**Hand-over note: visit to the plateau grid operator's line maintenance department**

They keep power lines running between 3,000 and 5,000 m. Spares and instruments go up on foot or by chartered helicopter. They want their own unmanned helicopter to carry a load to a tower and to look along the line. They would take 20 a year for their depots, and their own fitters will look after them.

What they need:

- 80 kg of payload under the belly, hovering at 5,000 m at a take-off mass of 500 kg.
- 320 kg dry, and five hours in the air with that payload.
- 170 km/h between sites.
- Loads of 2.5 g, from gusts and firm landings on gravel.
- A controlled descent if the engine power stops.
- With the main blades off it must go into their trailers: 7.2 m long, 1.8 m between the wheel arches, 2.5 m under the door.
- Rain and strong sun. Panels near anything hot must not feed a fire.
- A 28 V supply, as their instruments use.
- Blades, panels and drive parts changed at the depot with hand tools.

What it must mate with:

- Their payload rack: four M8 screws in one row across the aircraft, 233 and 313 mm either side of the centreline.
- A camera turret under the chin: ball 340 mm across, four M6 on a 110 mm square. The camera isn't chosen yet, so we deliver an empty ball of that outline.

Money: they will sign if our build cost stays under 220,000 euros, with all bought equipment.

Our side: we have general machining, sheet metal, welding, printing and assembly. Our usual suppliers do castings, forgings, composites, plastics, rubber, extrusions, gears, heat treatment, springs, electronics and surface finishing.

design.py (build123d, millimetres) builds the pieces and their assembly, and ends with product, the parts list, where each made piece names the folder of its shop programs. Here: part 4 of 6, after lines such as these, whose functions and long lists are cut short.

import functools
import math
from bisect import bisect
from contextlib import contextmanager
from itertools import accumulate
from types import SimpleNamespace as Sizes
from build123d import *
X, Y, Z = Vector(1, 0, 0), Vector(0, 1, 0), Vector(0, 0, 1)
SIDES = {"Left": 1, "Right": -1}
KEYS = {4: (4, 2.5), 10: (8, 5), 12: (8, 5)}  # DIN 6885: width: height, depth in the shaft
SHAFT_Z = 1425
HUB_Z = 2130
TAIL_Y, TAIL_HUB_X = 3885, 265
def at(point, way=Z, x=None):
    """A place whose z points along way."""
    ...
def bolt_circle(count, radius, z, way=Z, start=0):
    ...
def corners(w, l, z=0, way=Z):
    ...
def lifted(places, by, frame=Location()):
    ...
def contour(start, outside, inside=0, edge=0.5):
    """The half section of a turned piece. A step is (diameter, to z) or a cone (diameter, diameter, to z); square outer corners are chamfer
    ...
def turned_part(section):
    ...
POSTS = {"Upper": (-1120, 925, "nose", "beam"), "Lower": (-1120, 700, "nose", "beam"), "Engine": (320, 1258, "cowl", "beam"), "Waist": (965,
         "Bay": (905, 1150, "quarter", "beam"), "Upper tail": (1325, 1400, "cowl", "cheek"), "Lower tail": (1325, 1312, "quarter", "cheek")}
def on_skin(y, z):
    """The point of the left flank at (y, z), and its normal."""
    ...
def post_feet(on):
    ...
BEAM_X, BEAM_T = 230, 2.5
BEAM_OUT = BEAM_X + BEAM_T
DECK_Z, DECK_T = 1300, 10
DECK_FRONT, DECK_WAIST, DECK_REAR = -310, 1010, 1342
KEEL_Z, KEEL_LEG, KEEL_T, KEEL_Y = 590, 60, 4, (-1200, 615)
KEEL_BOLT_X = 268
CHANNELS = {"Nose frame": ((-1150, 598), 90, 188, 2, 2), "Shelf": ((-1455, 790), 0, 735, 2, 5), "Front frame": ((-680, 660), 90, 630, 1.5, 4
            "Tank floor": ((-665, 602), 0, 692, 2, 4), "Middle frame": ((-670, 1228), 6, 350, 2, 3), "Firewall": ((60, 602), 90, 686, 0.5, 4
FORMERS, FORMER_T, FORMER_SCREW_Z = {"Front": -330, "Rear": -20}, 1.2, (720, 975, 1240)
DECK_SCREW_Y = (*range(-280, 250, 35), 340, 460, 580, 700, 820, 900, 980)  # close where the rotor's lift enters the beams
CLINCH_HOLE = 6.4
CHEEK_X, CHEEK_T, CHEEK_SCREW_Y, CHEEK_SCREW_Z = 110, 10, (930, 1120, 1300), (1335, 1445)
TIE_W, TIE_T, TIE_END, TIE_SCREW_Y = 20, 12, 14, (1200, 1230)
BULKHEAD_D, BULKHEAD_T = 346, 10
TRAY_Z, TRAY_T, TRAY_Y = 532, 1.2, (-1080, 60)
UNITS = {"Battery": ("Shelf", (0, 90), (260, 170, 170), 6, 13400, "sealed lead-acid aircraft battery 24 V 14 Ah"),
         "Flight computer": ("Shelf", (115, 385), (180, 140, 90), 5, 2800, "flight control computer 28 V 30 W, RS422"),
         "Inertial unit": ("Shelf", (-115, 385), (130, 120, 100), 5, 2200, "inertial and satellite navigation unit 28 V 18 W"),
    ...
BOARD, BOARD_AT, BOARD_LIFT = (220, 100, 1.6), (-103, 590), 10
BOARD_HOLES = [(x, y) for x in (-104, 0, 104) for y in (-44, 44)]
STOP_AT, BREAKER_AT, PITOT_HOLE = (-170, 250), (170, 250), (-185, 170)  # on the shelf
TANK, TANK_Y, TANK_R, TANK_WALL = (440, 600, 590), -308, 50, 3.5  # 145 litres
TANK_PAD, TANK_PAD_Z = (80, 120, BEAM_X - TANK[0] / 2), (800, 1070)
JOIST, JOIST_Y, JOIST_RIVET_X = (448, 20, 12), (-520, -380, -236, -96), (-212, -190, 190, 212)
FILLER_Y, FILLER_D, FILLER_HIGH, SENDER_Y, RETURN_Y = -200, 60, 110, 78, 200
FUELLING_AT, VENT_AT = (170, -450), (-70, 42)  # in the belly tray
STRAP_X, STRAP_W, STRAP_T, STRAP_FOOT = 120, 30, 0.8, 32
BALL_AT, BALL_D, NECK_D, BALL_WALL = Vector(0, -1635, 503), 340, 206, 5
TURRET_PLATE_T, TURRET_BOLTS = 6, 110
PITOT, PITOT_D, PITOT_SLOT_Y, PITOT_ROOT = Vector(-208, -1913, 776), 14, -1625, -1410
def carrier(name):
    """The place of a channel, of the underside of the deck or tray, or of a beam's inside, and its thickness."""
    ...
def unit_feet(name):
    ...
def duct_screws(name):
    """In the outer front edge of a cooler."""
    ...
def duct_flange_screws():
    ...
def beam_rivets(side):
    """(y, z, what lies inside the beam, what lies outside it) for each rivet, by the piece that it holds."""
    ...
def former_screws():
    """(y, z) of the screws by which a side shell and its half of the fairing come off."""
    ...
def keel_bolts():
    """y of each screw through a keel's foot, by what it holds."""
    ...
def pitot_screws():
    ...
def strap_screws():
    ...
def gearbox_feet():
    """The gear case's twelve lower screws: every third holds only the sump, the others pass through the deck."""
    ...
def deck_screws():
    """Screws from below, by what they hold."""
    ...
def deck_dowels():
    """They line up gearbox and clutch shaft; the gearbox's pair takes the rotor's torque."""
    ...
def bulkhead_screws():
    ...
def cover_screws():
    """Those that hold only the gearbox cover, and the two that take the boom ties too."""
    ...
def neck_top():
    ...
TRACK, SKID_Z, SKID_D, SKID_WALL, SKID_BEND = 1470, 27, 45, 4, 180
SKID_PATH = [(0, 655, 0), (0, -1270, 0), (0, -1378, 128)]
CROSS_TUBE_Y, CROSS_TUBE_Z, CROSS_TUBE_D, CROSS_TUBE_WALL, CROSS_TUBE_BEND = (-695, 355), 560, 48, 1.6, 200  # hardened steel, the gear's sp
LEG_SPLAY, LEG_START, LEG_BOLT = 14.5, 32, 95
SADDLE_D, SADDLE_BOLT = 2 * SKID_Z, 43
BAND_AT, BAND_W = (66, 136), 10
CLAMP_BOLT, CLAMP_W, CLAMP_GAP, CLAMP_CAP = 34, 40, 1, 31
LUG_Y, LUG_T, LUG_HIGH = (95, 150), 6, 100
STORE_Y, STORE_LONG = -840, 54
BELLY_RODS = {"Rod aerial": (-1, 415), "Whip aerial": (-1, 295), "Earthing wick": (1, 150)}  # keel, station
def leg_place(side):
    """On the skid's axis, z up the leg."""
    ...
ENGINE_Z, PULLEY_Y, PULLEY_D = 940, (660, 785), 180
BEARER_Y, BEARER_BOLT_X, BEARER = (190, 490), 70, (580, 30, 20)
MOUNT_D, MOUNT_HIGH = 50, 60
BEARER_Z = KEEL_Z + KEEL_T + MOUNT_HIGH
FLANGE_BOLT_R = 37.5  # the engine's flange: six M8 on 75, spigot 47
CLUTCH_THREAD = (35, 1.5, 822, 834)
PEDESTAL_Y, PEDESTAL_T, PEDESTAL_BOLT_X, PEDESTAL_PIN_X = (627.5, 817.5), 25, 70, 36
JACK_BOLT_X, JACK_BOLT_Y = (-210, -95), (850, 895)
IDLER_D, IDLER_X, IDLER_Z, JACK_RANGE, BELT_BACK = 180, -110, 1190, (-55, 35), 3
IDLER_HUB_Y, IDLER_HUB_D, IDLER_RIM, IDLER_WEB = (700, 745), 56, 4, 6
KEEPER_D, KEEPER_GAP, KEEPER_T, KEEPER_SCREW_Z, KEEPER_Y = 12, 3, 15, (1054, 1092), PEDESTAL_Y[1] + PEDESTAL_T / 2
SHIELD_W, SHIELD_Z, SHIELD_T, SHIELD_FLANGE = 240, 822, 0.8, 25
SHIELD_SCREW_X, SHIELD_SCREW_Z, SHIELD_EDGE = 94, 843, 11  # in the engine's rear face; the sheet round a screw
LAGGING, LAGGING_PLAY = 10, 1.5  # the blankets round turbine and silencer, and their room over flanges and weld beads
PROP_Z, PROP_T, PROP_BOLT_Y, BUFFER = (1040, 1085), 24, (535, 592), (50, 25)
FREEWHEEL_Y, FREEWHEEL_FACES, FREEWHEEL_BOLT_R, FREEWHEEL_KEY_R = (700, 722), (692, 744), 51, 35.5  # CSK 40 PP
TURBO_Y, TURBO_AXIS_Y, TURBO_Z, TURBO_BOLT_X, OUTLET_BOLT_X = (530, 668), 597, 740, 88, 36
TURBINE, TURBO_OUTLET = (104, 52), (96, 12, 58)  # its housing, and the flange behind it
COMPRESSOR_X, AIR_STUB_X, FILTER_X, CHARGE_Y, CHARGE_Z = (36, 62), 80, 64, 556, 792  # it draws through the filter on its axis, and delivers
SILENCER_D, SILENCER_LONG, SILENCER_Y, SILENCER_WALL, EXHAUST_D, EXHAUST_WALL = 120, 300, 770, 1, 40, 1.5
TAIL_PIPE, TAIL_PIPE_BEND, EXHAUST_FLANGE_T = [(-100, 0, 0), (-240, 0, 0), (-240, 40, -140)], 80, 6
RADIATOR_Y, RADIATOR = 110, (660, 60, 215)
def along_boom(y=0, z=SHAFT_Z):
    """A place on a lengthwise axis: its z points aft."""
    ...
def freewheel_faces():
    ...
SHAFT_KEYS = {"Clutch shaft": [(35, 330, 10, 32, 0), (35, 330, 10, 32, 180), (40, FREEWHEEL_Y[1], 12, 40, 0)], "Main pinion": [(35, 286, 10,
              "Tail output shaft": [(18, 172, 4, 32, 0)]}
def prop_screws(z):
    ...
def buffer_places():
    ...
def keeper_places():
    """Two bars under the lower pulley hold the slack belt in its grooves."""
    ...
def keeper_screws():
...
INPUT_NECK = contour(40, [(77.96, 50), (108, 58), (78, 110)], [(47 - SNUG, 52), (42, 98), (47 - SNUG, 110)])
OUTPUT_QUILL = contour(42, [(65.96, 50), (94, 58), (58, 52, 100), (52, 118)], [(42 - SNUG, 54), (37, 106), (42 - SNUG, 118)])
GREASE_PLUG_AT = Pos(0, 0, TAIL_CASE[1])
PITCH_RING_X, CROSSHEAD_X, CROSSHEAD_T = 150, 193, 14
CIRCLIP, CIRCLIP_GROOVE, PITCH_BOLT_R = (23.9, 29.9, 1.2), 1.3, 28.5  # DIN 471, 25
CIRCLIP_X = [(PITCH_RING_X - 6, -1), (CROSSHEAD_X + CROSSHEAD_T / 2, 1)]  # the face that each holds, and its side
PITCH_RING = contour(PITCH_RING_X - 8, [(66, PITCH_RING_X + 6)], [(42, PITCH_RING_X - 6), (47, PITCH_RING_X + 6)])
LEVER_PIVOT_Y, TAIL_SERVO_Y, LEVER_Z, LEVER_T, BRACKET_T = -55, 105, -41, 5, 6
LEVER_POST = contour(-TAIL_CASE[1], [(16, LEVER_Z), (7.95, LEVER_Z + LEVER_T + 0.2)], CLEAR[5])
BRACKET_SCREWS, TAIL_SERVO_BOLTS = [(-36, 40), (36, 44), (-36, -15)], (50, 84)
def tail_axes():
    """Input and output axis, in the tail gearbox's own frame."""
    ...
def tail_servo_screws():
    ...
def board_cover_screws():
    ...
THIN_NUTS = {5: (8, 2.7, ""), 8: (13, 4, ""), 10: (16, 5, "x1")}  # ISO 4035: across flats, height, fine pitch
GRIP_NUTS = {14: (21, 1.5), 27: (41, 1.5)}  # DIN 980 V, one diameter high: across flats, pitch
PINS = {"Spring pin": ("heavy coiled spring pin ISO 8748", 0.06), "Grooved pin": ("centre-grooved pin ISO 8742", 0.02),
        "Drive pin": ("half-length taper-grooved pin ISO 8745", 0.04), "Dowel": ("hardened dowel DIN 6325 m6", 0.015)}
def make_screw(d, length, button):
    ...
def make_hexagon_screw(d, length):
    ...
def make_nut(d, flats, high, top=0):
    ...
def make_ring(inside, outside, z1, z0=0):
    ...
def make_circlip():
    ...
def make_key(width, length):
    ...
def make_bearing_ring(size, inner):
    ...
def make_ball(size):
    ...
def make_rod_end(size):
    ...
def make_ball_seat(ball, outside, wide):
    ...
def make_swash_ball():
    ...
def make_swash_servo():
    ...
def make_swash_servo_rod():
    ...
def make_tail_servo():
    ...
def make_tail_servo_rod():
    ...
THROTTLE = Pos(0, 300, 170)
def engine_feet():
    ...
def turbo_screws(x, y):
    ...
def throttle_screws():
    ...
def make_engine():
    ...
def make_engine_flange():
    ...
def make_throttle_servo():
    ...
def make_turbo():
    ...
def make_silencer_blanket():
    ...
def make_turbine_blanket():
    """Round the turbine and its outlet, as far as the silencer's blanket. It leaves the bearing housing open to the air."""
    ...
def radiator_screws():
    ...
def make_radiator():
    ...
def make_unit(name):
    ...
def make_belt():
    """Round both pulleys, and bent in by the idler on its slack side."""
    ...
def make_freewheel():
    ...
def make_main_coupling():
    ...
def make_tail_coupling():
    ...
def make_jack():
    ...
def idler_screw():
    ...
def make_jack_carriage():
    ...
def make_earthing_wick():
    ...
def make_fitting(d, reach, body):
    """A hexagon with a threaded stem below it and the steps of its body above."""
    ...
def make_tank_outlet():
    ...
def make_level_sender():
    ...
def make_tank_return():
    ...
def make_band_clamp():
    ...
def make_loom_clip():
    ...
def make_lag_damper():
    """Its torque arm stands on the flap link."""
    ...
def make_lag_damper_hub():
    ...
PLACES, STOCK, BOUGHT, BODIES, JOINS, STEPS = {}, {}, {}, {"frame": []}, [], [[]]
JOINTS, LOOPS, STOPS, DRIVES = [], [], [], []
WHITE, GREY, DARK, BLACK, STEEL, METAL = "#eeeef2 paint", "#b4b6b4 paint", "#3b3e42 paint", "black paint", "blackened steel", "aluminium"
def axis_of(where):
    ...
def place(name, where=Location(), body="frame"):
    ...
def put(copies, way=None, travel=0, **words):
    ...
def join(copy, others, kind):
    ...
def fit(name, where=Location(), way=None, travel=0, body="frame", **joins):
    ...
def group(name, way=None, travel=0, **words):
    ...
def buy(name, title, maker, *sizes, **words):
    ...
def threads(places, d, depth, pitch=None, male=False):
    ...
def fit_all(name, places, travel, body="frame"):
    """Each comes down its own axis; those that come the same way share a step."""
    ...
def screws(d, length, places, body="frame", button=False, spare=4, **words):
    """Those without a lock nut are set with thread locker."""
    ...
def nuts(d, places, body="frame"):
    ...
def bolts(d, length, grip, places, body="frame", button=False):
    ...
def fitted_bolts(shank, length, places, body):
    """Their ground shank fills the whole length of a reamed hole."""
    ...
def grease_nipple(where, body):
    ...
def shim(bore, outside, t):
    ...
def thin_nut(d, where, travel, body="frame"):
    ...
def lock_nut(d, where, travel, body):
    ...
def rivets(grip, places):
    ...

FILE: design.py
def rivet_to_beams(row, sides=(1, -1)):
    for s in sides:
        inside, outside = beam_rivets(s)[row][0][2:]
        rivets(inside + BEAM_T + outside, [at((s * (BEAM_OUT + outside), y, z), X * s) for y, z, *_ in beam_rivets(s)[row]])


def dowel(d, length, where, body, into, kind="Spring pin", spare=4):
    """where is at its outer end."""
    name = buy(f"{kind} {d}x{length}", f"{PINS[kind][0]}, {d} x {length}", make_ring, 0, d + PINS[kind][1], length, material="steel", finish="steel")
    return fit(name, where * Pos(0, 0, -length), axis_of(where), length + spare, body, press=into)


def key(shaft, k, where, body):
    d, z, width, length, turn = SHAFT_KEYS[shaft][k]
    seat = where * Rot(0, 0, turn) * Pos(d / 2 - KEYS[width][1], 0, z)
    name = buy(f"Key {width}x{length}", f"parallel key DIN 6885 A {width}x{KEYS[width][0]}x{length}", make_key, width, length, material="steel", finish="steel")
    fit(name, seat, seat.x_axis.direction, 20, body, press=f"{shaft}-1")


def bearing(size, where, way, travel, inner, outer, kind="press"):
    """inner and outer: the body of that ring, and the copy that it sits in or on."""
    bore, outside, wide, *more = BEARINGS[size]
    title, copies = f"{more[1]} {size}, {bore} x {outside} x {wide}" if more else f"BEARING {size}", []
    heavy = 0.65 if "thrust" in title else 0.35
    for ring, share, (body, seat) in (("inner", heavy, inner), ("outer", 1 - heavy, outer)):
        words = dict(material="steel", finish="steel", grams=round(more[0] * share)) if more else {}
        copies.append(place(buy(f"Bearing {size} {ring}", title, make_bearing_ring, size, ring == "inner", **words), where, body))
        if seat:
            join(copies[-1], seat, kind)  # seats drawn at the nominal size are push fits with retaining compound
    put(copies, way, travel)


def joint(name, kind, on, where, span=None, **words):
    """It moves the body of its own name, along or about the z of where."""
    JOINTS.append({"name": name, "type": kind, "on": on, "moves": name, "at": where.position, "axis": axis_of(where), **({"range": span} if span else {}), **words})


def ball_loop(a, b, where):
    LOOPS.append({"between": [a, b], "type": "ball", "at": where.position, "axis": axis_of(where)})


def drive(name, by, rated, peak, speed, **words):
    DRIVES.append({"joint": name, "by": by, "rated": rated, "peak": peak, "speed": speed, **words})


def fit_units(on):
    frame, t = carrier(on)
    for name, (host, (x, y), (w, l, h), screw, grams, title) in UNITS.items():
        if host == on:
            unit = buy("Fuel pump" if "fuel pump" in name else name, title, make_unit, name, grams=grams, finish=METAL if "tank" in name else DARK,
                       threads=threads(corners(w - 20, l - 20, 0, -Z) + duct_screws(name), screw, 14))
            fit(unit, frame * Pos(x, y, t), axis_of(frame), h + 40)
            under = TURRET_PLATE_T * (name == "Battery")
            screws(screw, 12 if t + under < 5 else 20, lifted(unit_feet(name), under, frame))


def fit_posts(on, s, wall, length):
    for which, foot in post_feet(on).items():
        normal = on_skin(*POSTS[which][:2])[1]
        fit(f"{which} cowl post", at((s * foot.X, foot.Y, foot.Z), X * s, (0, normal.Y, normal.Z)), X * s, 60)
        screws(6, length, [at((s * (foot.X - wall), foot.Y, foot.Z), X * -s)], spare=35)


def build_beam(side, s):
    with group(f"{side} beam".lower(), X * s, 100):
        web = fit(f"{side} beam")
        fit(f"{side} keel", Pos(s * BEAM_OUT, 0, KEEL_Z), X * s, 80)
        rivet_to_beams("Keel", [s])
        clinch = buy("Clinch nut M5", f"self-clinching lock nut M5 for {BEAM_T} mm sheet", turned_part, contour(0.1 - BEAM_T, [(CLINCH_HOLE + 0.06, 0), (9, 5)], 5, 0), material="stainless steel",
                     finish="steel", threads=threads([Pos(0, 0, 5)], 5, 5 + BEAM_T))
        join(web, fit_all(clinch, [at((s * BEAM_X, y, z), X * -s) for y, z in former_screws()], 20), "press")
        for z in TANK_PAD_Z:
            fit("Tank pad", at((s * BEAM_X, FORMERS["Front"], z), X * -s, Y), X * -s, 40, glue=web)
        fit_posts("beam", s, BEAM_T, 16)


def build_frame():
    build_beam("Right", -1)
    shelf, t = carrier("Shelf")
    with group("avionics shelf", X, 300):
        fit("Shelf", shelf)
        fit("Turret plate", Pos(BALL_AT + Z * neck_top()), -Z, 40)
        fit_units("Shelf")
        posts = [shelf * Pos(BOARD_AT[0] + x, BOARD_AT[1] + y, t) for x, y in BOARD_HOLES]
        fit_all(buy("Board spacer", "hexagon spacer M3 x 10", make_nut, 3, 5.5, BOARD_LIFT, material="brass", finish="brass",
                    threads=threads([Pos(0, 0, BOARD_LIFT)], 3, BOARD_LIFT)), posts, 40)
        screws(3, 6, [p * at((0, 0, -t), -Z) for p in posts])
        fit("Power board", shelf * Pos(*BOARD_AT, t + BOARD_LIFT), Z, 200)
        screws(3, 6, lifted(posts, BOARD_LIFT + BOARD[2]))
        fit("Board cover", shelf * Pos(*BOARD_AT, t), Z, 200)
        bolts(5, 16, 4 + t, lifted(board_cover_screws(), 0, shelf * Pos(*BOARD_AT, t)))
        fit("Pitot holder", Pos(PITOT.X, PITOT_ROOT, PITOT.Z), -Z, 40)
        screws(4, 12, lifted(pitot_screws(), shelf.position.Z + t))
        fit(buy("Stop switch", "latching engine stop switch 28 V 3 A, M10 bush", make_fitting, 10, 16, [(12, 14), (28, 22)], finish="red plastic", grams=20,
                threads=threads([Pos()], 10, 16, 1, True)), shelf * at((*STOP_AT, 0), -Z), -Z, 40)
        thin_nut(10, shelf * Pos(*STOP_AT, t), 30)
        fit(buy("Master breaker", "push-pull battery switch and circuit breaker 28 V 40 A, M10 bush", turned_part, contour(-40, [(30, 0), (10, 12), (9, 24)]), finish="black plastic",
                grams=45, threads=threads([Pos(0, 0, 12)], 10, 12, 1, True)), shelf * at((*BREAKER_AT, t), -Z), Z, 60)
        thin_nut(10, shelf * at((*BREAKER_AT, 0), -Z), 30)
        fit(buy("Grommet", "open grommet 20 x 16", turned_part, contour(-2, [(20, 22, 0), (20, t), (25, t + 2)], 16), material="rubber EPDM", finish="black rubber"),
            shelf * Pos(*PITOT_HOLE, 0), Z, 30, snap="Shelf-1")
    rivet_to_beams("Shelf", [-1])
    lower = ("Nose frame", "Front frame", "Tank floor", "Firewall")
    for name in lower:
        fit(name, carrier(name)[0], X, 500)
        rivet_to_beams(name, [-1])
    build_beam("Left", 1)
    for name in ("Shelf", *lower):
        rivet_to_beams(name, [1])
    floor = CHANNELS["Tank floor"][0][1]
    seat = Pos(0, TANK_Y, floor + CHANNELS["Tank floor"][3])
    put([place("Tank joist", Pos(0, y, floor)) for y in JOIST_Y], -Z, 80)
    rivets(JOIST[2] + CHANNELS["Tank floor"][3], [Pos(x, y, seat.position.Z) for x in JOIST_RIVET_X for y in JOIST_Y])
    tank = fit("Tank", seat, Z, 750)
    fit(buy("Tank outlet", "fuel tank outlet tee with grommet and strainer, 16 mm", make_tank_outlet, finish="brass", grams=60),
        seat * Rot(0, 0, 90), -Z, 80, snap=tank)  # the sealing grommet is drawn as one with the tee
    fit(buy("Level sender", "capacitive fuel level sender with grommet and vent spigot, 16 mm", make_level_sender, finish=METAL, grams=160), seat * Pos(0, SENDER_Y, TANK[2]), Z, 620, snap=tank)
    fit(buy("Tank return", "fuel return elbow with grommet, 16 mm", make_tank_return, finish="brass", grams=35), seat * Pos(0, RETURN_Y, TANK[2]), Z, 40, snap=tank)
    fit_all("Tank strap", [seat * Pos(s * STRAP_X, 0, 0) for s in (-1, 1)], 750)
    bolts(6, 12, CHANNELS["Tank floor"][3] + STRAP_T, [p * at((0, 0, floor), -Z) for p in strap_screws()])
    with group("cooler frame", Z, 250):
        fit("Middle frame", carrier("Middle frame")[0])
        fit_units("Middle frame")
        fit("Cooler duct", way=-Y, travel=60)
        screws(5, 12, duct_flange_screws())
    rivet_to_beams("Middle frame")
    fit(buy("Filler cap", "sealed expanding fuel cap, 40 mm", turned_part, contour(-14, [(39, 41.2, -4.2), (40, 0), (56, 12), (20, 20)], edge=0), finish="red plastic", grams=70),
        seat * Pos(0, FILLER_Y, TANK[2] + FILLER_HIGH), Z, 150, snap=tank)  # its rubber collar is spread under the rim by a turn of the knob


def keel_screws(what, z=KEEL_Z + KEEL_T, way=Z):
    return [at((s * KEEL_BOLT_X, y, z), way) for s in (-1, 1) for y in keel_bolts()[what]]


def build_landing_gear():
    clamps = [Pos(s * KEEL_BOLT_X, y, CROSS_TUBE_Z) for y in CROSS_TUBE_Y for s in (-1, 1)]
    blocks = put([place("Clamp block", p) for p in clamps], -Z, 80)
    screws(8, 20, keel_screws("clamp"))
    with group("landing gear", -Z, 200):
        tubes = put([place("Cross tube", Pos(0, y, SKID_Z)) for y in CROSS_TUBE_Y])
        for side, s in SIDES.items():
            origin = Pos(s * TRACK / 2, 0, SKID_Z)
            legs = [Pos(0, y, SKID_Z) * leg_place(s) for y in CROSS_TUBE_Y]
            with group(f"{side} skid", -axis_of(legs[0]), 200):
                skid = fit("Skid", origin)
                for y, leg in zip(CROSS_TUBE_Y, legs):
                    with group(f"{side} tee at {y}", Y, SKID_PATH[0][1] - y + 80):
                        saddle = fit("Skid saddle", origin * along_boom(y, 0))
                        socket = fit("Leg socket", leg, axis_of(leg), 50, weld=saddle)  # TIG
                        for z in BAND_AT:
                            fit(buy("Band clamp", "worm drive band clamp 56 x 10", make_band_clamp, material="stainless steel", finish="stainless steel"), leg * Pos(0, 0, z), axis_of(leg), 120, clamp=socket)
                    if y < LUG_Y[0]:
                        for station in LUG_Y:
                            fit("Wheel lug", origin * at((0, station, 0), -Y, X), Z, 50, weld=skid)  # TIG
                bolts(6, 65, SADDLE_D, [origin * at((s * SADDLE_D / 2, y + e * SADDLE_BOLT, 0), X * s) for y in CROSS_TUBE_Y for e in (-1, 1)])
                for end in (SKID_PATH[0], SKID_PATH[2]):
                    out = (Vector(end) - Vector(SKID_PATH[1])).normalized()
                    fit("Skid cap", origin * at(end, out), out, 40, glue=skid)
            bolts(6, 65, 56, [leg * at((0, -28, LEG_BOLT), -Y) for leg in legs])
    caps = put([place("Clamp cap", p) for p in clamps], -Z, 80)
    screws(8, 45, [p * at((0, s * CLAMP_BOLT, -CLAMP_CAP), -Z) for p in clamps for s in (-1, 1)])
    for k, tube in enumerate(tubes):
        join(tube, caps[2 * k:2 * k + 2] + blocks[2 * k:2 * k + 2], "clamp")
    with group("belly tray", path=[[0, 0, -70], [0, -1400, 0]]):
        fit("Belly tray", carrier("Belly tray")[0])
        fit_units("Belly tray")
        fit(buy("Fuelling coupling", "dry-break bulkhead coupling with dust cap, M20 x 1", make_fitting, 20, 14, [(24, 26)], finish=METAL, grams=90, threads=threads([Pos()], 20, 14, 1, True)),
            at((*FUELLING_AT, TRAY_Z), -Z), -Z, 40)  # the tank is filled and drained through it, from outside
        lock_nut(20, Pos(*FUELLING_AT, TRAY_Z + TRAY_T), 30, "frame")
        fit("Grommet", Pos(*VENT_AT, TRAY_Z + TRAY_T - 2), Z, 30, snap="Belly tray-1")
    rivet_to_beams("Belly tray")
    for s in (-1, 1):
        fit("Store bracket", at((s * KEEL_BOLT_X, STORE_Y, KEEL_Z), -Y * s, X * s), -Z, 100)
    screws(8, 20, keel_screws("store"))
    fit(buy("Radiator", "aluminium coolant radiator 660 x 215 with two fans 28 V 60 W", make_radiator, finish="#26282b paint", grams=6500, threads=threads(radiator_screws(), 8, 18)),
        Pos(0, RADIATOR_Y, KEEL_Z), -Z, 150)
    screws(8, 20, keel_screws("radiator"))
    for name, title, grams, *shape in (("Rod aerial", "C-band rod aerial", 90, make_fitting, 8, 16, [(13, 298)]), ("Whip aerial", "UHF wire aerial", 30, make_fitting, 8, 16, [(8, 30), (4, 315)]),
                                       ("Earthing wick", "forked static earthing wick of steel cable", 90, make_earthing_wick)):
        s, y = BELLY_RODS[name]
        fit(buy(name, f"{title}, M8 stud", *shape, finish=DARK, grams=grams, threads=threads([Pos()], 8, 16, male=True)), at((s * KEEL_BOLT_X, y, KEEL_Z), -Z, X), -Z, 40)
        nuts(8, [Pos(s * KEEL_BOLT_X, y, KEEL_Z + KEEL_T)])

def build_engine():
    level, title = Pos(0, 0, ENGINE_Z), "aero engine: turbocharged four-cylinder petrol motor 85 kW with 2.43 reduction, starter and 28 V 30 A generator"
    ends = [Pos(0, 0, MOUNT_HIGH), at((0, 0, 0), -Z)]
    fit_all(buy("Engine mount", "bonded anti-vibration mount 50 x 60, M10 both ends", turned_part, contour(0, [(MOUNT_D, MOUNT_HIGH)], [(10, 18), (0, MOUNT_HIGH - 18), (10, MOUNT_HIGH)], 0),
                finish=BLACK, grams=220, threads=threads(ends, 10, 18)), keel_screws("engine"), 80)
    screws(10, 20, keel_screws("engine", KEEL_Z, -Z))
    out = along_boom(0, ENGINE_Z)
    with group("engine", path=[[0, 0, 12], [700, 0, 0]]):
        engine = place(buy("Engine", title, make_engine, finish="#4a4c4f paint", grams=59000, threads=threads(engine_feet(), 10, 25) + threads(shield_screws(SHIELD_SCREW_Z - ENGINE_Z), 6, 14)
                           + threads(turbo_screws(TURBO_BOLT_X, TURBO_Y[0]), 8, 20) + threads(throttle_screws(), 5, 14) + threads(prop_screws(PROP_Z[0] - ENGINE_Z), 10, 20)), level)
        flange = place(buy("Engine flange", title, make_engine_flange, finish="steel", grams=1800, threads=threads(bolt_circle(6, FLANGE_BOLT_R, PULLEY_Y[0]), 8, 16)), out, "engine")
        put([engine, flange])
        put([place("Engine bearer", Pos(0, y, BEARER_Z)) for y in BEARER_Y], -Z, 40)
        screws(10, 40, lifted(engine_feet(), BEARER[2], level))
        title = "brushless rotary servo 28 V 20 W, 4 N m"
        servo = put([place(buy("Throttle servo", title, make_throttle_servo, finish=BLACK, grams=420), level * THROTTLE),
                     place(buy("Throttle servo shaft", title, make_ring, 0, 10, 20, -30, finish="steel", grams=30), level * THROTTLE, "throttle")], Z, 60)
        screws(5, 16, lifted(throttle_screws(), 5, level))
    screws(10, 35, keel_screws("engine", BEARER_Z + BEARER[2]))
    fit_units("Right beam")
    fit_units("Left beam")
    joint("engine", "hinge", "frame", out * Pos(0, 0, PULLEY_Y[0]))
    joint("throttle", "hinge", "frame", level * THROTTLE, [-48, 32])  # the shaft turns the butterfly inside the engine's throttle body
    drive("main rotor", [engine, flange], 1150, 1300, 3480)  # 310 and 350 N m at the flange, less 5 % in belt and gears; the tail rotor takes about 8 % of it
    drive("throttle", servo, 4, 8, 160)
    fit(buy("Turbocharger", "turbocharger with wastegate for an 85 kW engine", make_turbo, finish="cast iron", grams=6500, threads=threads(turbo_screws(OUTLET_BOLT_X, TURBO_Y[1]), 8, 12)), level, Y, 400)
    screws(8, 25, lifted(turbo_screws(TURBO_BOLT_X, TURBO_Y[0]), 10, level))
    cone = buy("Air filter", "cone air filter with hose clip, 44 mm", turned_part, contour(0, [(54, 20), (90, 70, 140)], [(43.94, 24), (60, 136), (0, 140)]), finish="#8a2a24 plastic", grams=250)
    join("Turbocharger-1", put([place(cone, at((FILTER_X, TURBO_AXIS_Y, TURBO_Z), X))], path=[[20, 0, 0], [0, -25, -150], [0, 0, -200]]), "clamp")
    with group("exhaust", Y, 300):  # TIG welded
        middle = Pos(0, SILENCER_Y, TURBO_Z)
        shell = fit("Silencer shell", middle * at((0, 0, 0), X, -Y))
        stub = fit("Exhaust stub", along_boom(0, TURBO_Z), -Y, 60, weld=shell)
        fit("Exhaust flange", along_boom(TURBO_Y[1], TURBO_Z), -Y, 30, weld=stub)
        lid = fit("Silencer lid", middle * at(X * SILENCER_LONG / 2, X), X, 30, weld=shell)
        end = fit("Silencer end", middle * at(X * -SILENCER_LONG / 2, -X), -X, 30, weld=shell)
        fit("Tail pipe", middle, -X, 90, weld=end)
    fit_all(buy("Hexagon screw M8x16", "ISO4017 M8x16", make_hexagon_screw, 8, 16), lifted(turbo_screws(OUTLET_BOLT_X, TURBO_Y[1]), EXHAUST_FLANGE_T, level), 18)  # of heat-resisting steel A286; a spanner takes them from below
    for name, size, maker, where, on, grams in (("Silencer", f"{SILENCER_D} x {SILENCER_LONG}", make_silencer_blanket, middle, shell, 660),
                                                ("Turbine", TURBINE[0], make_turbine_blanket, Pos(0, 0, TURBO_Z), "Turbocharger-1", 240)):
        title = f"{name.lower()} insulation blanket {size}: {LAGGING} mm microporous quilt in stainless foil, for 1000 C, with lacing wire"
        blanket = place(buy(f"{name} blanket", title, maker, finish="stainless steel", grams=grams), where)
        put([blanket], in_place="tied")  # wrapped round and laced; its seam, hooks and wire aren't drawn
        join(blanket, on, "tie")
    fit("Lower pulley", out, Y, 400, "engine")
    fit("Pulley stub", out, Y, 400, "engine")
    screws(8, 40, lifted(bolt_circle(6, FLANGE_BOLT_R, PULLEY_Y[0]), 24, out), "engine")


def seal(bore, outside, wide, where, travel, into):
    name = buy(f"Lip seal {bore}", f"radial shaft seal {bore} x {outside} x {wide}", make_ring, bore, outside, wide, material="rubber FKM", finish="black rubber")
    fit(name, where, axis_of(where), travel, press=into)


def fit_retainer(name, where, radius, body):
    fit(name, where, axis_of(where), 40, body)
    screws(4, 12, lifted(bolt_circle(6, radius, 0), RETAINER_T, where), body)


def tail_coupling():
    return buy("Tail coupling", "double disc coupling 160 N m with clamping hubs and drop-out spacer, bores 25", make_tail_coupling, finish=METAL, grams=420)  # full pedal takes 100 N m


def build_deck():
    deck = carrier("Deck")[0]
    with group("deck", Z, 300):
        fit("Deck", deck)
        for where in bolt_circle(2, SUMP_DOWEL_R, CASE_Z[0] - 1):
            dowel(DOWEL, 16, where, "frame", "Deck-1", "Dowel")
        build_transmission(deck)
        fit_all("Boom cheek", [Pos(s * CHEEK_X, 0, DECK_Z) for s in (-1, 1)], 50)
        screws(6, 25, lifted(deck_screws()["cheek"][1], 0, deck))
        fit("Bulkhead", along_boom(DECK_REAR, BOOM[0][1]), Y, 50)
        screws(6, 25, lifted(bulkhead_screws(), BULKHEAD_T))
        for where in lifted(bolt_circle(2, BOOM_BOLT_R, 20), 0, along_boom(DECK_REAR, BOOM[0][1])):
            dowel(DOWEL, 20, where, "frame", "Bulkhead-1", "Dowel")
        fit_units("Deck")
        clip = buy("Loom clip", "bonded cable clip 40 x 32", make_loom_clip, material="PA6", finish="white plastic")
        join("Deck-1", fit_all(clip, [Pos(s * (LOOM_X - 12), y, DECK_Z) for s in (-1, 1) for y in LOOM_CLIP_Y], 50), "glue")
        for s, front in zip((1, -1), cover_screws()[1]):
            fit("Boom tie", at(front.position, Z, Vector(s * CHEEK_X, sum(TIE_SCREW_Y) / 2, COVER_FLANGE) - front.position), Z, 60)
            screws(8, 35, lifted([front], TIE_T))
            screws(6, 25, [Pos(s * CHEEK_X, y, COVER_FLANGE + TIE_T) for y in TIE_SCREW_Y])
    screws(5, 12, [at((s * BEAM_OUT, y, DECK_Z - DECK_T / 2), X * s) for s in (-1, 1) for y in DECK_SCREW_Y])


def build_transmission(deck):
    rotor = "main rotor"
    with group("main gearbox", Z, 300):  # its flanges are closed with anaerobic sealant, which isn't drawn
        mast = fit("Mast", ROTOR, body=rotor)
        fit(shim(*WHEEL_SHIM), Pos(0, 0, WHEEL_CARRIER.end), -Z, 120, rotor)
        with group("bevel wheel", -Z, 120):
            fit("Wheel carrier", ROTOR, body=rotor)
            fit("Main wheel", at((0, 0, SHAFT_Z), -Z, Y), Z, 80, rotor)
            screws(10, 30, bolt_circle(8, WHEEL_BOLT_R, SHAFT_Z - WHEEL_BLANK.end - 12, -Z), rotor)
        bearing("6009", Pos(0, 0, 1324), -Z, 50, (rotor, mast), ("frame", "Sump-1"))
        lock_nut(40, at((0, 0, 1324), -Z), 30, rotor)
        fit(shim(*PLAY_SHIM), at((0, 0, 1324), -Z), -Z, 30)
        fit("Sump", way=-Z, travel=60)
        fit("Gear case", way=Z, travel=900)
        screws(8, 25, lifted(gearbox_feet()[1], 0, Pos(0, 0, DECK_Z)))
        fit("Pinion shim", along_boom(CASE_FACE), Y, 30)
        with group("pinion cartridge", Y, 120):
            pinion = fit("Main pinion", INPUT, body="input")
            bearing("32008", along_boom(CARTRIDGE.start), Y, 190, ("input", pinion), ("frame", "Pinion cartridge-1"))
            fit("Pinion cartridge", along_boom(), Y, 190)
            bearing("32008", along_boom(215), Y, 110, ("input", pinion), ("frame", "Pinion cartridge-1"))
            lock_nut(40, along_boom(234), 90, "input")
            cap = fit("Seal cap", along_boom(), Y, 90)
            screws(5, 20, lifted(bolt_circle(4, CAP_BOLT_R, SEAL_CAP.end, start=45), 0, along_boom()))
            seal(35, 52, 7, along_boom(SEAL_CAP.end - 7), 80, cap)
            for k in (0, 1):
                key("Main pinion", k, INPUT, "input")
        screws(8, 25, lifted(bolt_circle(6, CARTRIDGE_BOLT_R, CASE_FACE), 12, along_boom()))
        bearing("6210", Pos(0, 0, 1565), Z, 650, (rotor, mast), ("frame", "Gearbox cover-1"))
        cover = fit("Gearbox cover", way=Z, travel=720)
        screws(8, 25, cover_screws()[0])
        seal(50, 72, 8, Pos(0, 0, COVER_TOP - 8), 620, cover)
        fit("Swash guide", way=Z, travel=620)
        screws(6, 20, bolt_circle(6, GUIDE_BOLT_R, COVER_TOP + 8))
        put([place("Servo lug", Rot(0, 0, turn) * at((SERVO_R - BALLS[8].half - LUG[0], 0, COVER_FLANGE), X, Y)) for turn in SERVO_TURNS], Z, 120)
        screws(6, 20, lifted(lug_screws(), LUG[2]))
        for name, where in (*((name, case_fitting_place(name)) for name in CASE_FITTINGS), ("Breather", BREATHER_AT)):
            fit_all(buy(name, f"{name.lower()} M12", make_fitting, 12, 8, [(14, 9 if "glass" in name else 24)], material="brass", finish="brass", threads=threads([Pos()], 12, 8, male=True)), [where], 20)
    screws(8, 35, lifted(gearbox_feet()[0], 0, deck))
    fit(buy("Main coupling", "flexible disc coupling 400 N m, bores 35", make_main_coupling, finish="steel", grams=1500), INPUT * Pos(0, 0, 308), Y, 60, "input", press=pinion)
    with group("belt clutch", -Z, 80):  # an idler tightens the belt, and the engine isn't shifted for it
        title = "self-locking electric linear actuator with rail, carriage and sprung force switch 28 V 30 W, 3000 N"  # it stops at the belt's tension, and takes up its wear
        jack = put([place(buy("Clutch jack", title, make_jack, finish=DARK, grams=1700, threads=threads([Pos(x, y, 0) for x in JACK_BOLT_X for y in JACK_BOLT_Y], 8, 14)), deck),
                    place(buy("Clutch carriage", title, make_jack_carriage, finish="steel", grams=1400, threads=threads([idler_screw()], 8, 16)), deck * Pos(IDLER_X, 0, 0), "clutch")])
        axle = Pos(IDLER_X, 0, 0) * along_boom(0, IDLER_Z)
        bearing("6004", axle * Pos(0, 0, IDLER_HUB_Y[1] - 12), -Y, 110, ("clutch", jack[1]), ("idler", "Idler-1"))
        fit("Idler", axle, -Y, 110, "idler")
        bearing("6004", axle * Pos(0, 0, IDLER_HUB_Y[0]), -Y, 70, ("clutch", jack[1]), ("idler", "Idler-1"))
        end = deck * Pos(IDLER_X, 0, 0) * idler_screw()
        fit_all(buy("Wide washer M8", "wide washer ISO 7093, 8.4 x 24 x 2", make_ring, 8.4, 24, 2, material="steel", finish="zinc steel"), [end], 50, "clutch")
        screws(8, 16, lifted([end], 2), "clutch")
    screws(8, 20, [Pos(x, y, DECK_Z) for x in JACK_BOLT_X for y in JACK_BOLT_Y])
    joint(rotor, "hinge", "frame", Pos(0, 0, SHAFT_Z))
    joint("input", "hinge", "frame", along_boom(PULLEY_Y[0]))
    joint("clutch", "slide", "frame", at((IDLER_X, sum(JACK_BOLT_Y) / 2, DECK_Z - 35), X), list(JACK_RANGE))
    joint("idler", "hinge", "clutch", axle * Pos(0, 0, sum(PULLEY_Y) / 2))
    drive("clutch", jack, 3000, 3500, 2, brake=True)


def build_belt_drive():
    deck = carrier("Deck")[0]
    with group("clutch shaft", path=[[0, 45, 0], [0, 0, 400]]):
        shaft = fit("Clutch shaft", INPUT, body="input")
        key("Clutch shaft", 2, INPUT, "input")
        with group("upper pulley", Y, 220):
            wheel = fit("Upper pulley", INPUT, body="input")
            for y in FREEWHEEL_Y:
                fit(buy("Freewheel", "sprag freewheel with bearing CSK 40 PP, 325 N m", make_freewheel, material="steel", finish="steel", grams=500), INPUT * Pos(0, 0, y), Y, 90, "input", press=wheel)
            fit(buy("Key 10x50", "parallel key DIN 6885 A 10x8x50", make_key, 10, 50, material="steel", finish="steel"), INPUT * Pos(FREEWHEEL_KEY_R, 0, sum(FREEWHEEL_FACES) / 2), Y, 90, "input")
            for face in freewheel_faces():
                fit_retainer("Freewheel retainer", INPUT * face, FREEWHEEL_BOLT_R, "input")
        fit("Clutch spacer", INPUT, Y, 150, "input")
        for k, (y, s) in enumerate(zip(PEDESTAL_Y, (1, -1))):
            stand = at((0, y, SHAFT_Z), Y * s, X * -s)
            bearing("6207", stand * Pos(0, 0, PEDESTAL_T / 2 - 17), Y * -s, 360, ("input", shaft), ("frame", f"Pedestal-{k + 1}"))
            if s < 0:
                lock_nut(35, along_boom(CLUTCH_THREAD[2]), 90, "input")
            fit("Pedestal", stand, Y * -s, 360)
        for k in (0, 1):
            key("Clutch shaft", k, INPUT, "input")
        fit(tail_coupling(), INPUT * Pos(0, 0, COUPLING_Y[0]), Y, 50, "input")
        dowel(COUPLING_PIN_D, 40, INPUT * cross_pin(COUPLING_Y[0] - COUPLING_PIN), "input", shaft)
    put([place(buy("Belt", "matched pair of banded V-belts 4 x XPA 1532", make_belt, material="rubber EPDM", finish="black rubber"), along_boom(0, ENGINE_Z))],
        in_place="wound")  # over the shaft's end and under the rear pedestal, which is still loose. In service it passes where the tail coupling's spacer drops out
    for k, (pin, screw) in enumerate(zip(deck_dowels()["pedestal"], deck_screws()["pedestal"][1])):
        dowel(DOWEL, 20, deck * pin, "frame", ["Deck-1", f"Pedestal-{k // 2 + 1}"], "Dowel", spare=130)
        screws(10, 30, [deck * screw], spare=130)
    with group("belt prop", Y, 330):  # it goes through the endless belt, with the idler drawn back
        fit("Belt prop")
        fit_all(buy("Buffer", "anti-vibration buffer 50 x 25, 70 Shore A, M8 stud", turned_part, contour(-14, [(8, 0), BUFFER]), finish=BLACK, grams=95,
                    threads=threads([Pos()], 8, 14, male=True)), buffer_places(), 20)
    screws(10, 60, prop_screws(PROP_Z[1]))
    bearing("6005", along_boom(KEEPER_Y, ENGINE_Z), Y, 40, ("engine", "Pulley stub-1"), ("frame", "Keeper plate-1"))
    with group("belt keepers", Y, 330):
        fit("Keeper plate", along_boom(KEEPER_Y, ENGINE_Z))
        put([place("Belt keeper", where) for where in keeper_places()], -Y, 20)
        fit("Heat shield", way=-Z, travel=70)
        screws(6, 30, lifted(keeper_screws()[:2], SHIELD_T))
    screws(8, 30, keeper_screws()[2:])
    fit_all(buy("Shield screw with thread lock", "ISO4762 M6x12", make_screw, 6, 12, False), lifted(shield_screws(), SHIELD_T), 16)


def scissors(name, collar, frame, on, ring, travel):
    """frame is on the mast's axis, level with the ball, its z toward the collar."""
    root = frame * Pos(0, 0, SCISSORS_LINK + SCISSORS_DROP)
    out, arm, link = frame.x_axis.direction, f"{name} arm", f"{name} link"
    hinge, elbow, ball = root * at((SCISSORS_ROOT, 0, 0), Y), frame * at((SERVO_R, 0, SCISSORS_LINK), Y), frame * at((SERVO_R, 0, 0), X, -Z)
    fit("Scissors arm", root * Pos(SCISSORS_ROOT, 0, 0) * Rot(0, math.degrees(math.asin(SCISSORS_DROP / SCISSORS_ARM)), 0), out, travel, arm)
    dowel(SCISSORS_PIN, 45, hinge * Pos(0, 0, 22.5), on, collar, "Grooved pin")
    with group(link, out, travel):
        bar, title = fit("Scissors link", ball * Pos(-SCISSORS_LINK, 0, 0), body=link), "spherical plain bearing 8 x 21 with wide ball"
        seat = place(buy("Scissors bearing", title, make_ball_seat, BALLS[8].ball, 21, BALLS[8].wide, material="steel", finish="steel"), ball, link)
        put([seat, place(buy("Scissors ball", title, make_ball, 8, material="steel", finish="steel"), ball, ring)], out, 30)
        join(seat, bar, "press")
    dowel(SCISSORS_PIN, 45, elbow * Pos(0, 0, 22.5), link, bar, "Grooved pin")
    screws(8, 35, lifted([ball], BALLS[8].half), ring)
    joint(arm, "hinge", on, hinge)
    joint(link, "hinge", arm, elbow)
    ball_loop(link, ring, ball)


def link(name, sizes, bar, ends, bodies, way, lengths):
    """A rod with a rod end on each of two balls, and their screws."""
    bore, along = BALLS[sizes[0]].bore, (ends[1].position - ends[0].position).normalized()
    with group(name, way, 60):
        fit(bar[0], at(ends[0].position + along * bar[1], along), body=name)
        for size, where, body, inward in zip(sizes, ends, bodies, (along, -along)):
            b, title = BALLS[size], f"female rod end M{bore} with {'high-misalignment' if size == HIGH_ANGLE else 'wide'} ball, bore {bore}"
            thin_nut(bore, at(where.position + inward * (b.reach + THIN_NUTS[bore][1]), -inward), 30, name)
            square = axis_of(where) - inward * axis_of(where).dot(inward)
            put([place(buy(f"Rod end {size}", title, make_rod_end, size, material="steel", finish="steel", threads=threads([SPANWISE * Pos(0, 0, b.reach)], bore, 2 * bore + 1)),
                       at(where.position, square, inward), name),
                 place(buy(f"Rod end ball {size}", title, make_ball, size, material="steel", finish="steel"), where, body)], -inward, 30)
    for size, where, body, length in zip(sizes, ends, bodies, lengths):
        screws(bore, length, lifted([where], BALLS[size].half), body)
    joint(name, "ball", bodies[0], at(ends[0].position, along))
    ball_loop(name, bodies[1], ends[1])


def build_swashplate():
    centre, still, turning = Pos(0, 0, SWASH_Z), "cyclic", "swash ring"
    (stay, driver), (low, high) = scissors_frames(), collar_places()
    lower = fit("Guide collar", low, Z, 450)
    fit_all(buy("Dog screw M8x10", "set screw with dog point ISO 4028, M8 x 10", turned_part, contour(-DOG[1], [(DOG[0] - 0.05, 0), (8, 10 - DOG[1])], [(0, 4), (4, 10 - DOG[1])], 0.3),
                material="steel", finish=STEEL, threads=threads([Pos(0, 0, 10 - DOG[1])], 8, 10 - DOG[1], male=True)), lifted(dog_screws(GUIDE_COLLAR_BORE / 2 - 0.03), 0, low), 18)
    with group("swashplate", Z, 380):
        ring, title = fit("Still ring", centre, body=still), "spherical plain bearing GE 60 with a PTFE-lined bore"
        seat = place(buy("Swash bearing", title, make_ball_seat, 80, 90, 2 * SWASH_TOP, material="steel", finish="steel"), centre, still)
        put([seat, place(buy("Swash ball", title, make_swash_ball, material="steel", finish="steel"), centre, "collective")], Z, 70)
        join(seat, ring, "press")
        with group("turning ring", Z, 50):
            outer = fit("Turning ring", centre * ROTOR, body=turning)
            bearing("61822", centre * Pos(0, 0, SWASH_TOP - 16), Z, 30, (still, ring), (turning, outer))
        for name, frame, radius, body in (("Inner retainer", centre, STILL_BOLT_R, still), ("Outer retainer", centre * ROTOR, TURNING_BOLT_R, turning)):
            fit_retainer(name, frame * Pos(0, 0, SWASH_TOP), radius, body)
    joint("collective", "slide", "frame", centre)  # 20 each way sets the blades from -4 to 18 degrees, with 8 of cyclic left at either end
    joint(still, "ball", "collective", centre)
    joint(turning, "hinge", still, centre * Pos(0, 0, SWASH_TOP - 8))
    scissors("stay", lower, stay, "frame", still, 80)
    title = "linear servo actuator 28 V 80 W, 1500 N: brushless motor, gears, ball screw and LVDT"
    for k, turn in enumerate(SERVO_TURNS, 1):
        foot, head = (Rot(0, 0, turn) * at((SERVO_R, 0, z), X, way) for z, way in ((SERVO_FOOT_Z, Z), (SWASH_Z + SERVO_LEVEL, -Z)))
        case, ram = f"servo case {k}", f"servo {k}"
        parts = put([place(buy("Swash servo", title, make_swash_servo, finish=DARK, grams=1900), foot, case),
                     place(buy("Swash servo rod", title, make_swash_servo_rod, finish="steel", grams=260), head, ram),
                     *(place(buy("Servo ball", title, make_ball, 8, finish="steel", grams=14), where, body) for where, body in ((foot, "frame"), (head, still)))], axis_of(foot), 80)
        screws(8, 35, lifted([foot], BALLS[8].half))
        screws(8, 35, lifted([head], BALLS[8].half), still)
        joint(case, "ball", "frame", Pos(foot.position))
        joint(ram, "slide", case, Pos(head.position - Z * 120), [-SERVO_STROKE, SERVO_STROKE])
        ball_loop(ram, still, head)
        drive(ram, parts[:2], 1500, 2500, 50)
    upper = fit("Mast collar", high, Z, 450, "main rotor")
    fitted_bolts(COLLAR_BOLT, 2 * COLLAR_FLAT, [collar_bolt()], "main rotor")
    scissors("scissors", upper, driver, "main rotor", turning, 80)


def build_grip(r, arm, shaft, on, body):
    """Bearings, grip and nut on the journal that lies along the x of arm. The thrust bearing is packed with grease between the two sealed ones."""
    out, along, turned_by = arm.x_axis.direction, arm * SPANWISE, arm * Rot(r.pitch, 0, 0)
    step, first, outer, second, nut = (along * Pos(0, 0, station) for station in grip_stack(r))
    barrel, ring, (flats, pitch) = f"{r.name} grip-{len(PLACES.get(f'{r.name} grip', [])) + 1}", shim(BEARINGS[r.outer][0], *r.shim), GRIP_NUTS[r.nut]
    bearing(r.inner, along * Pos(0, 0, r.seat), out, r.root, (on, shaft), (body, barrel))
    fit(f"{r.name} grip", turned_by, out, r.root, body)
    bearing(r.thrust, along * Pos(0, 0, r.shoulder), out, r.root, (on, None), (body, None))
    fit(f"{r.name} thrust collar", step, out, r.root, on)
    fit(ring, first, out, r.root, on)
    bearing(r.outer, outer, out, r.root, (on, shaft), (body, None))  # it floats in the barrel, so that the thrust bearing takes all the pull
    fit(ring, second, out, r.root, on)
    fit_all(buy(f"Grip nut M{r.nut}", f"all-metal lock nut DIN 980 V, M{r.nut} x {pitch}, class 10", make_nut, r.nut, flats, 0.7 * r.nut, r.nut, material="steel", finish="zinc steel",
                threads=threads([Pos(0, 0, r.nut)], r.nut, r.nut, pitch)), [nut], r.root, on)


def build_horn(r, arm, body):
    turned_by = arm * Rot(r.pitch, 0, 0)
    fit(f"{r.name} horn", turned_by, turned_by.y_axis.direction, 50, body)
    screws(r.horn_screw, 40 if r is MAIN else 25, lifted(horn_screws(r, HORN_BACK[r.name]), 0, turned_by), body)


def build_wing(r, name, where, body):
    nose = fit(name, where, body=body)
    core = fit(f"{r.name} core", where, -where.y_axis.direction, 30, body, glue=nose)
    for s in (-1, 1):
        front, rear = skin_edges(r, s)
        fit(f"{r.name} skin", where * at((front + rear) / 2, X.cross(rear - front) * s, X), axis_of(where) * s, 30, body, glue=[nose, core])
    return nose


def build_blade(r, where, body):
    out, up, (d, length, _) = where.x_axis.direction, axis_of(where), r.weight
    with group(f"blade on {body}", out, 120):
        nose = build_wing(r, f"{r.name} blade", where, body)
        fit(f"{r.name} upper cuff", where, up, 30, body, glue=nose)
        fit(f"{r.name} lower cuff", where, -up, 30, body, glue=nose)
        if r is MAIN:
            fit("Nose rod", where * weight_place(r), out, r.tip, body, glue=nose)
        fit_all(buy(f"Set screw M{d}x{length}", f"ISO4026 M{d}x{length}", make_ring, 0, d, 0, -length), [where * weight_place(r)], length + 4, body)
        fit(f"{r.name} tip", where * Pos(r.tip - r.cap, 0, 0), out, 3 * r.cap, body, glue=nose)
    fitted_bolts(r.bolt, 2 * r.flats, lifted(blade_bolts(r, r.flats), 0, where), body)


def build_hinge(knuckle, faces, body):
    """A needle bearing, a sealing ring and a thrust washer in each of these faces of a flap link. They take an anti-fretting grease to MIL-G-25537."""
    cup = buy("Hinge bearing", "full complement drawn cup needle bearing F-3526, 35 x 42 x 26", make_ring, HINGE_PIN + 0.04, *NEEDLES, material="steel", finish="steel", grams=72)
    lip = buy("Hinge seal", "sealing ring G 35 x 42 x 4", make_ring, HINGE_PIN, NEEDLES[0], HINGE_SEAL, material="rubber NBR", finish="black rubber")
    join(knuckle, fit_all(cup, lifted(faces, -HINGE_SEAL - NEEDLES[1]), 30, body) + fit_all(lip, lifted(faces, -HINGE_SEAL), 10, body), "press")
    join(knuckle, fit_all(buy("Hinge washer", "PTFE-lined thrust washer 38 x 62 x 1.5", make_ring, *HINGE_WASHER, material="bronze", finish="bronze"), faces, 10, body), "glue")

def build_rotor_head():
    rotor = "main rotor"
    fit("Hub seat", way=Z, travel=150, body=rotor)
    ring = fit("Droop ring", way=Z, travel=150, body="droop ring")
    joint("droop ring", "hinge", rotor, Pos(0, 0, (DROOP_RING.start + DROOP_RING.end) / 2), slack=True)  # it floats, captive between hub and seat
    with group("rotor head", Z, 150):
        hub = fit("Hub", Pos(0, 0, HUB_Z) * ROTOR, body=rotor)
        for k in (1, 2, 3):
            flap, lag, pitch = (f"{name} {k}" for name in ("flap", "lag", "pitch"))
            root, arm, _ = (ROTOR * Rot(0, 0, 120 * (k - 1)) * p for p in arm_places())
            with group(f"rotor arm {k}", root.x_axis.direction, 90):
                knuckle = fit("Flap link", root, body=flap)
                build_hinge(knuckle, [face for s in (-1, 1) for face in (root * at((0, s * LINK_W / 2, 0), Y * s), arm * at((0, 0, s * LINK_T / 2), Z * s))], flap)
                spindle = fit("Spindle", arm, arm.x_axis.direction, 70, lag)
                pin, title = fit("Lag pin", arm, axis_of(arm), 110, lag), "rotary friction lag damper with torque arm, 40 N m"
                dowel(*LAG_LOCK, arm * at((0, LAG_LOCK[1] / 2, LOCK_PIN_Z), Y), lag, [spindle, pin])
                grease_nipple(arm * at((0, 0, LAG_PIN.start), -Z), lag)
                damper = put([place(buy("Lag damper", title, make_lag_damper, finish=DARK, grams=95), arm * Pos(0, 0, CHEEK_TOP), flap),
                              place(buy("Lag damper hub", title, make_lag_damper_hub, finish="steel", grams=45), arm * Pos(0, 0, CHEEK_TOP), lag)], axis_of(arm), 40)
                join(damper[1], pin, "press")
                screws(5, 25, [arm * Pos(x, y, CHEEK_TOP + 6.5) for x, y in DAMPER_SCREWS], flap)
                build_grip(MAIN, arm, spindle, lag, pitch)
            ear = root * Rot(0, CONING, 0)
            pin = fit("Flap pin", ear * at((0, 0, 0), Y, X), -ear.y_axis.direction, HUB_ARM_W + 4, rotor)
            dowel(FLAP_LOCK, HUB_T, ear * Pos(0, LOCK_PIN_Y, HUB_T / 2), rotor, [hub, pin])
            grease_nipple(ear * at((0, FLAP_PIN.start, 0), -Y), rotor)
            span = [-CONING, FLAP_RANGE[1] - CONING]
            joint(flap, "hinge", rotor, root * at((0, 0, 0), -Y), span, holds_by="load")
            joint(lag, "hinge", flap, arm, [-LAG_RANGE, LAG_RANGE], holds_by=damper)
            joint(pitch, "hinge", lag, arm * SPANWISE * Pos(0, 0, MAIN.shoulder))
            STOPS.extend({"joint": flap, "at": a, "between": [knuckle, stop]} for a, stop in zip(span, (ring, hub)))
            STOPS.extend({"joint": lag, "at": s * LAG_RANGE, "between": [spindle, knuckle]} for s in (-1, 1))
        for k in range(3):  # each horn stands in the way of the next flap pin
            build_horn(MAIN, ROTOR * Rot(0, 0, 120 * k) * arm_places()[1], f"pitch {k + 1}")
    fit("Hub washer", way=Z, travel=40, body=rotor)
    lock_nut(35, Pos(0, 0, HUB_WASHER.end), 30, rotor)
    dowel(MAST_PIN, 50, ROTOR * at((-25, 0, MAST_PIN_Z), -X), rotor, "Mast-1")  # driven in between two arms
    fit(buy("Mast cap", f"rubber-covered sealing cap EC {MAST_BORE} x 4", turned_part, contour(-4, [(MAST_BORE + 0.2, 0)], [(MAST_BORE - 3, -1.5), (0, 0)], 0.3), material="rubber NBR", finish="black rubber"),
        Pos(0, 0, MAST.end), Z, 20, rotor, press="Mast-1")
    for k in (1, 2, 3):
        ends = [ROTOR * Rot(0, 0, 120 * (k - 1)) * p for p in pitch_link_ends()]
        link(f"pitch link {k}", (8, MAIN.ball), ("Pitch rod", 0), ends, ("swash ring", f"pitch {k}"), axis_of(ends[0]), (35, 40))


def build_tail_gearbox(box):
    (inward, outward), rotor = (box * axis for axis in tail_axes()), "tail rotor"
    fit("Tail case", box)  # packed with grease behind sealed bearings
    for name, axis, shaft, body, size, housing, radius in (("Input neck", inward, "Tail input shaft", "input", "6005", INPUT_NECK, INPUT_BOLT_R),
                                                         ("Output quill", outward, "Tail output shaft", rotor, "6004", OUTPUT_QUILL, QUILL_BOLT_R)):
        with group(name.lower(), axis_of(axis), 60):
            rings = (body, fit(shaft, axis, body=body)), ("frame", f"{name}-1")
            bearing(size, axis * Pos(0, 0, housing.start), axis_of(axis), 260, *rings)
            if body == rotor:
                fit("Output spacer", axis, axis_of(axis), 260, body)
            else:
                fit(buy("Core plug", "core plug DIN 443, 12", turned_part, contour(0, [(12.08, 5)], [(10, 4), (0, 5)], 0.3), material="steel", finish="zinc steel"),
                    axis * Pos(0, 0, 30), -axis_of(axis), 30, body, press=rings[0][1])
            fit(name, axis, axis_of(axis), 260)
            bearing(size, axis * Pos(0, 0, housing.end - 12), axis_of(axis), 200, *rings)
        screws(5, 16, lifted(bolt_circle(4, radius, TAIL_CASE[0], start=45), 8, axis))
    fit_all(buy("Grease plug", "filler plug with relief valve M12", make_fitting, 12, 8, [(14, 9)], material="brass", finish=DARK, threads=threads([Pos()], 12, 8, male=True)), [box * GREASE_PLUG_AT], 20)
    lock_nut(20, outward * Pos(0, 0, OUTPUT_QUILL.end), 180, rotor)
    fit("End ring", along_boom(), -Y, 140)
    screws(6, 20, lifted(bolt_circle(6, NECK_BOLT_R, INPUT_NECK.end), 10, inward))


def build_tail_rotor(box):
    outward, rotor, sleeve, ring = box * tail_axes()[1], "tail rotor", "pitch sleeve", "pitch ring"
    turning = outward * Rot(0, 0, TAIL_TURN)
    hub = turning * Pos(0, 0, TAIL_HUB_X)
    key("Tail output shaft", 0, outward, rotor)
    with group("pitch slider", X, 160):
        tube = fit("Pitch sleeve", outward, body=sleeve)
        with group("pitch ring", -X, 40):
            dowel(6, 16, outward * at((0, -42, PITCH_RING_X), -Y), ring, fit("Pitch ring", outward, body=ring), "Drive pin")
            bearing("6005", outward * Pos(0, 0, PITCH_RING_X - 6), X, 30, (sleeve, tube), (ring, "Pitch ring-1"))
            fit_retainer("Pitch retainer", outward * Pos(0, 0, PITCH_RING.end), PITCH_BOLT_R, ring)
        fit("Crosshead", turning * Pos(0, 0, CROSSHEAD_X), X, 30, sleeve, press=tube)
        clip = buy("Circlip 25", "circlip DIN 471, 25 x 1.2", make_circlip, material="spring steel", finish=STEEL, flexible=True)
        for x, s in CIRCLIP_X:
            fit(clip, outward * at((0, 0, x), Z * s), X * s, 20, sleeve, snap=tube)
    with group("tail hub", X, 60):
        yoke, (outside, long, flange, t) = fit("Tail yoke", hub, body="teeter"), TEETER_BUSH
        bush = buy("Teeter bush", "PTFE-lined flanged bush 8 x 10 x 9.5", turned_part, contour(-long, [(outside + 0.04, -t), (flange, 0)], TEETER_PIN + 0.05, 0), material="bronze", finish="bronze")
        join(yoke, fit_all(bush, [hub * at((0, s * 18.1 / 2, 0), Y * -s) for s in (-1, 1)], long + 2, "teeter"), "press")
        for k in (1, 2):
            build_grip(TAIL, hub * Rot(0, 0, 180 * k), yoke, "teeter", f"tail pitch {k}")
    dowel(TEETER_PIN, 36, hub * at((0, 18, 0), Y), rotor, "Tail output shaft-1", "Dowel")
    fit_all(buy("Set screw M6x10", "ISO4026 M6x10", make_ring, 0, 6, 0, -10), [hub * Pos(0, 0, TEETER_PIN / 2 + 10)], 14, rotor)
    joint(rotor, "hinge", "frame", outward * Pos(0, 0, 80))
    joint("teeter", "hinge", rotor, hub * at((0, 0, 0), Y), [-TEETER_RANGE, TEETER_RANGE], holds_by="load")
    STOPS.extend({"joint": "teeter", "at": s * TEETER_RANGE, "between": [yoke, "Tail output shaft-1"]} for s in (-1, 1))
    joint(sleeve, "slide", rotor, outward * Pos(0, 0, 172))
    joint(ring, "hinge", sleeve, outward * Pos(0, 0, PITCH_RING_X))
    for k in (1, 2):
        arm, body = hub * Rot(0, 0, 180 * k), f"tail pitch {k}"
        joint(body, "hinge", "teeter", arm * SPANWISE * Pos(0, 0, TAIL.shoulder))
        build_horn(TAIL, arm, body)
        ends = [arm * Pos(0, 0, CROSSHEAD_X - TAIL_HUB_X) * horn_ball(TAIL), arm * Rot(TAIL.pitch, 0, 0) * horn_ball(TAIL)]
        stud = buy("Stud M5x30", "ROD M5x30", make_ring, 0, 5, 0, -30), (ends[1].position - ends[0].position).length / 2 + 15
        link(f"tail link {k}", (5, 5), stud, ends, (sleeve, body), axis_of(ends[0]), (25, 25))
        build_blade(TAIL, arm * Rot(TAIL.pitch, 0, 0), body)
    title = "linear servo actuator 28 V 60 W, 300 N: brushless motor, ball screw and LVDT"
    servo = put([place(buy("Tail servo", title, make_tail_servo, finish=METAL, grams=1300), box),
                 place(buy("Tail servo rod", title, make_tail_servo_rod, finish="steel", grams=200), box * Pos(0, TAIL_SERVO_Y, 0), "tail servo")], Y, 80)
    screws(5, 16, lifted(tail_servo_screws(), 6, box))
    fit(buy("Servo plug", "keyed round plug with backshell, 10 pins", turned_part, contour(-12, [(42, 22), (42, 16, 52)], [(32, 0), (0, 52)]), finish="#b5382c plastic", grams=50),
        box * Pos(0, 76, 160), Z, 40, press=servo[0])  # a bayonet ring locks it
    pivot = box * Pos(PITCH_RING_X, LEVER_PIVOT_Y, 0)
    with group("pitch lever", -Z, 60):
        fit("Lever bracket", box * Pos(0, 0, -TAIL_CASE[1] - BRACKET_T))
        fit("Lever post", pivot, Z, 30)
        fit("Pitch lever", pivot * Pos(0, 0, LEVER_Z), Z, 30, "pitch lever")
        fit(buy("Washer M5", "ISO7089 M5", make_ring, 5.3, 10, 1), pivot * Pos(0, 0, LEVER_POST.end), Z, 20)
        bolts(5, 35, LEVER_POST.end - LEVER_POST.start + BRACKET_T + 1, [pivot * Pos(0, 0, LEVER_POST.end + 1)])
    screws(5, 16, [box * at((x, y, -TAIL_CASE[1] - BRACKET_T), -Z) for x, y in BRACKET_SCREWS])
    joint("pitch lever", "hinge", "frame", pivot * Pos(0, 0, LEVER_Z + LEVER_T / 2))
    joint("tail servo", "slide", "frame", box * at((60, TAIL_SERVO_Y, 0), X), [-37, 37])  # from 22 degrees of pitch against the rotor's torque to 10 with it
    LOOPS.extend({"between": ["pitch lever", body], "type": "slot", "at": (box * Pos(PITCH_RING_X, y, LEVER_Z + LEVER_T / 2)).position, "axis": Z, "along": Y}
                 for body, y in ((ring, 0), ("tail servo", TAIL_SERVO_Y)))
    drive("tail servo", servo, 300, 500, 150)
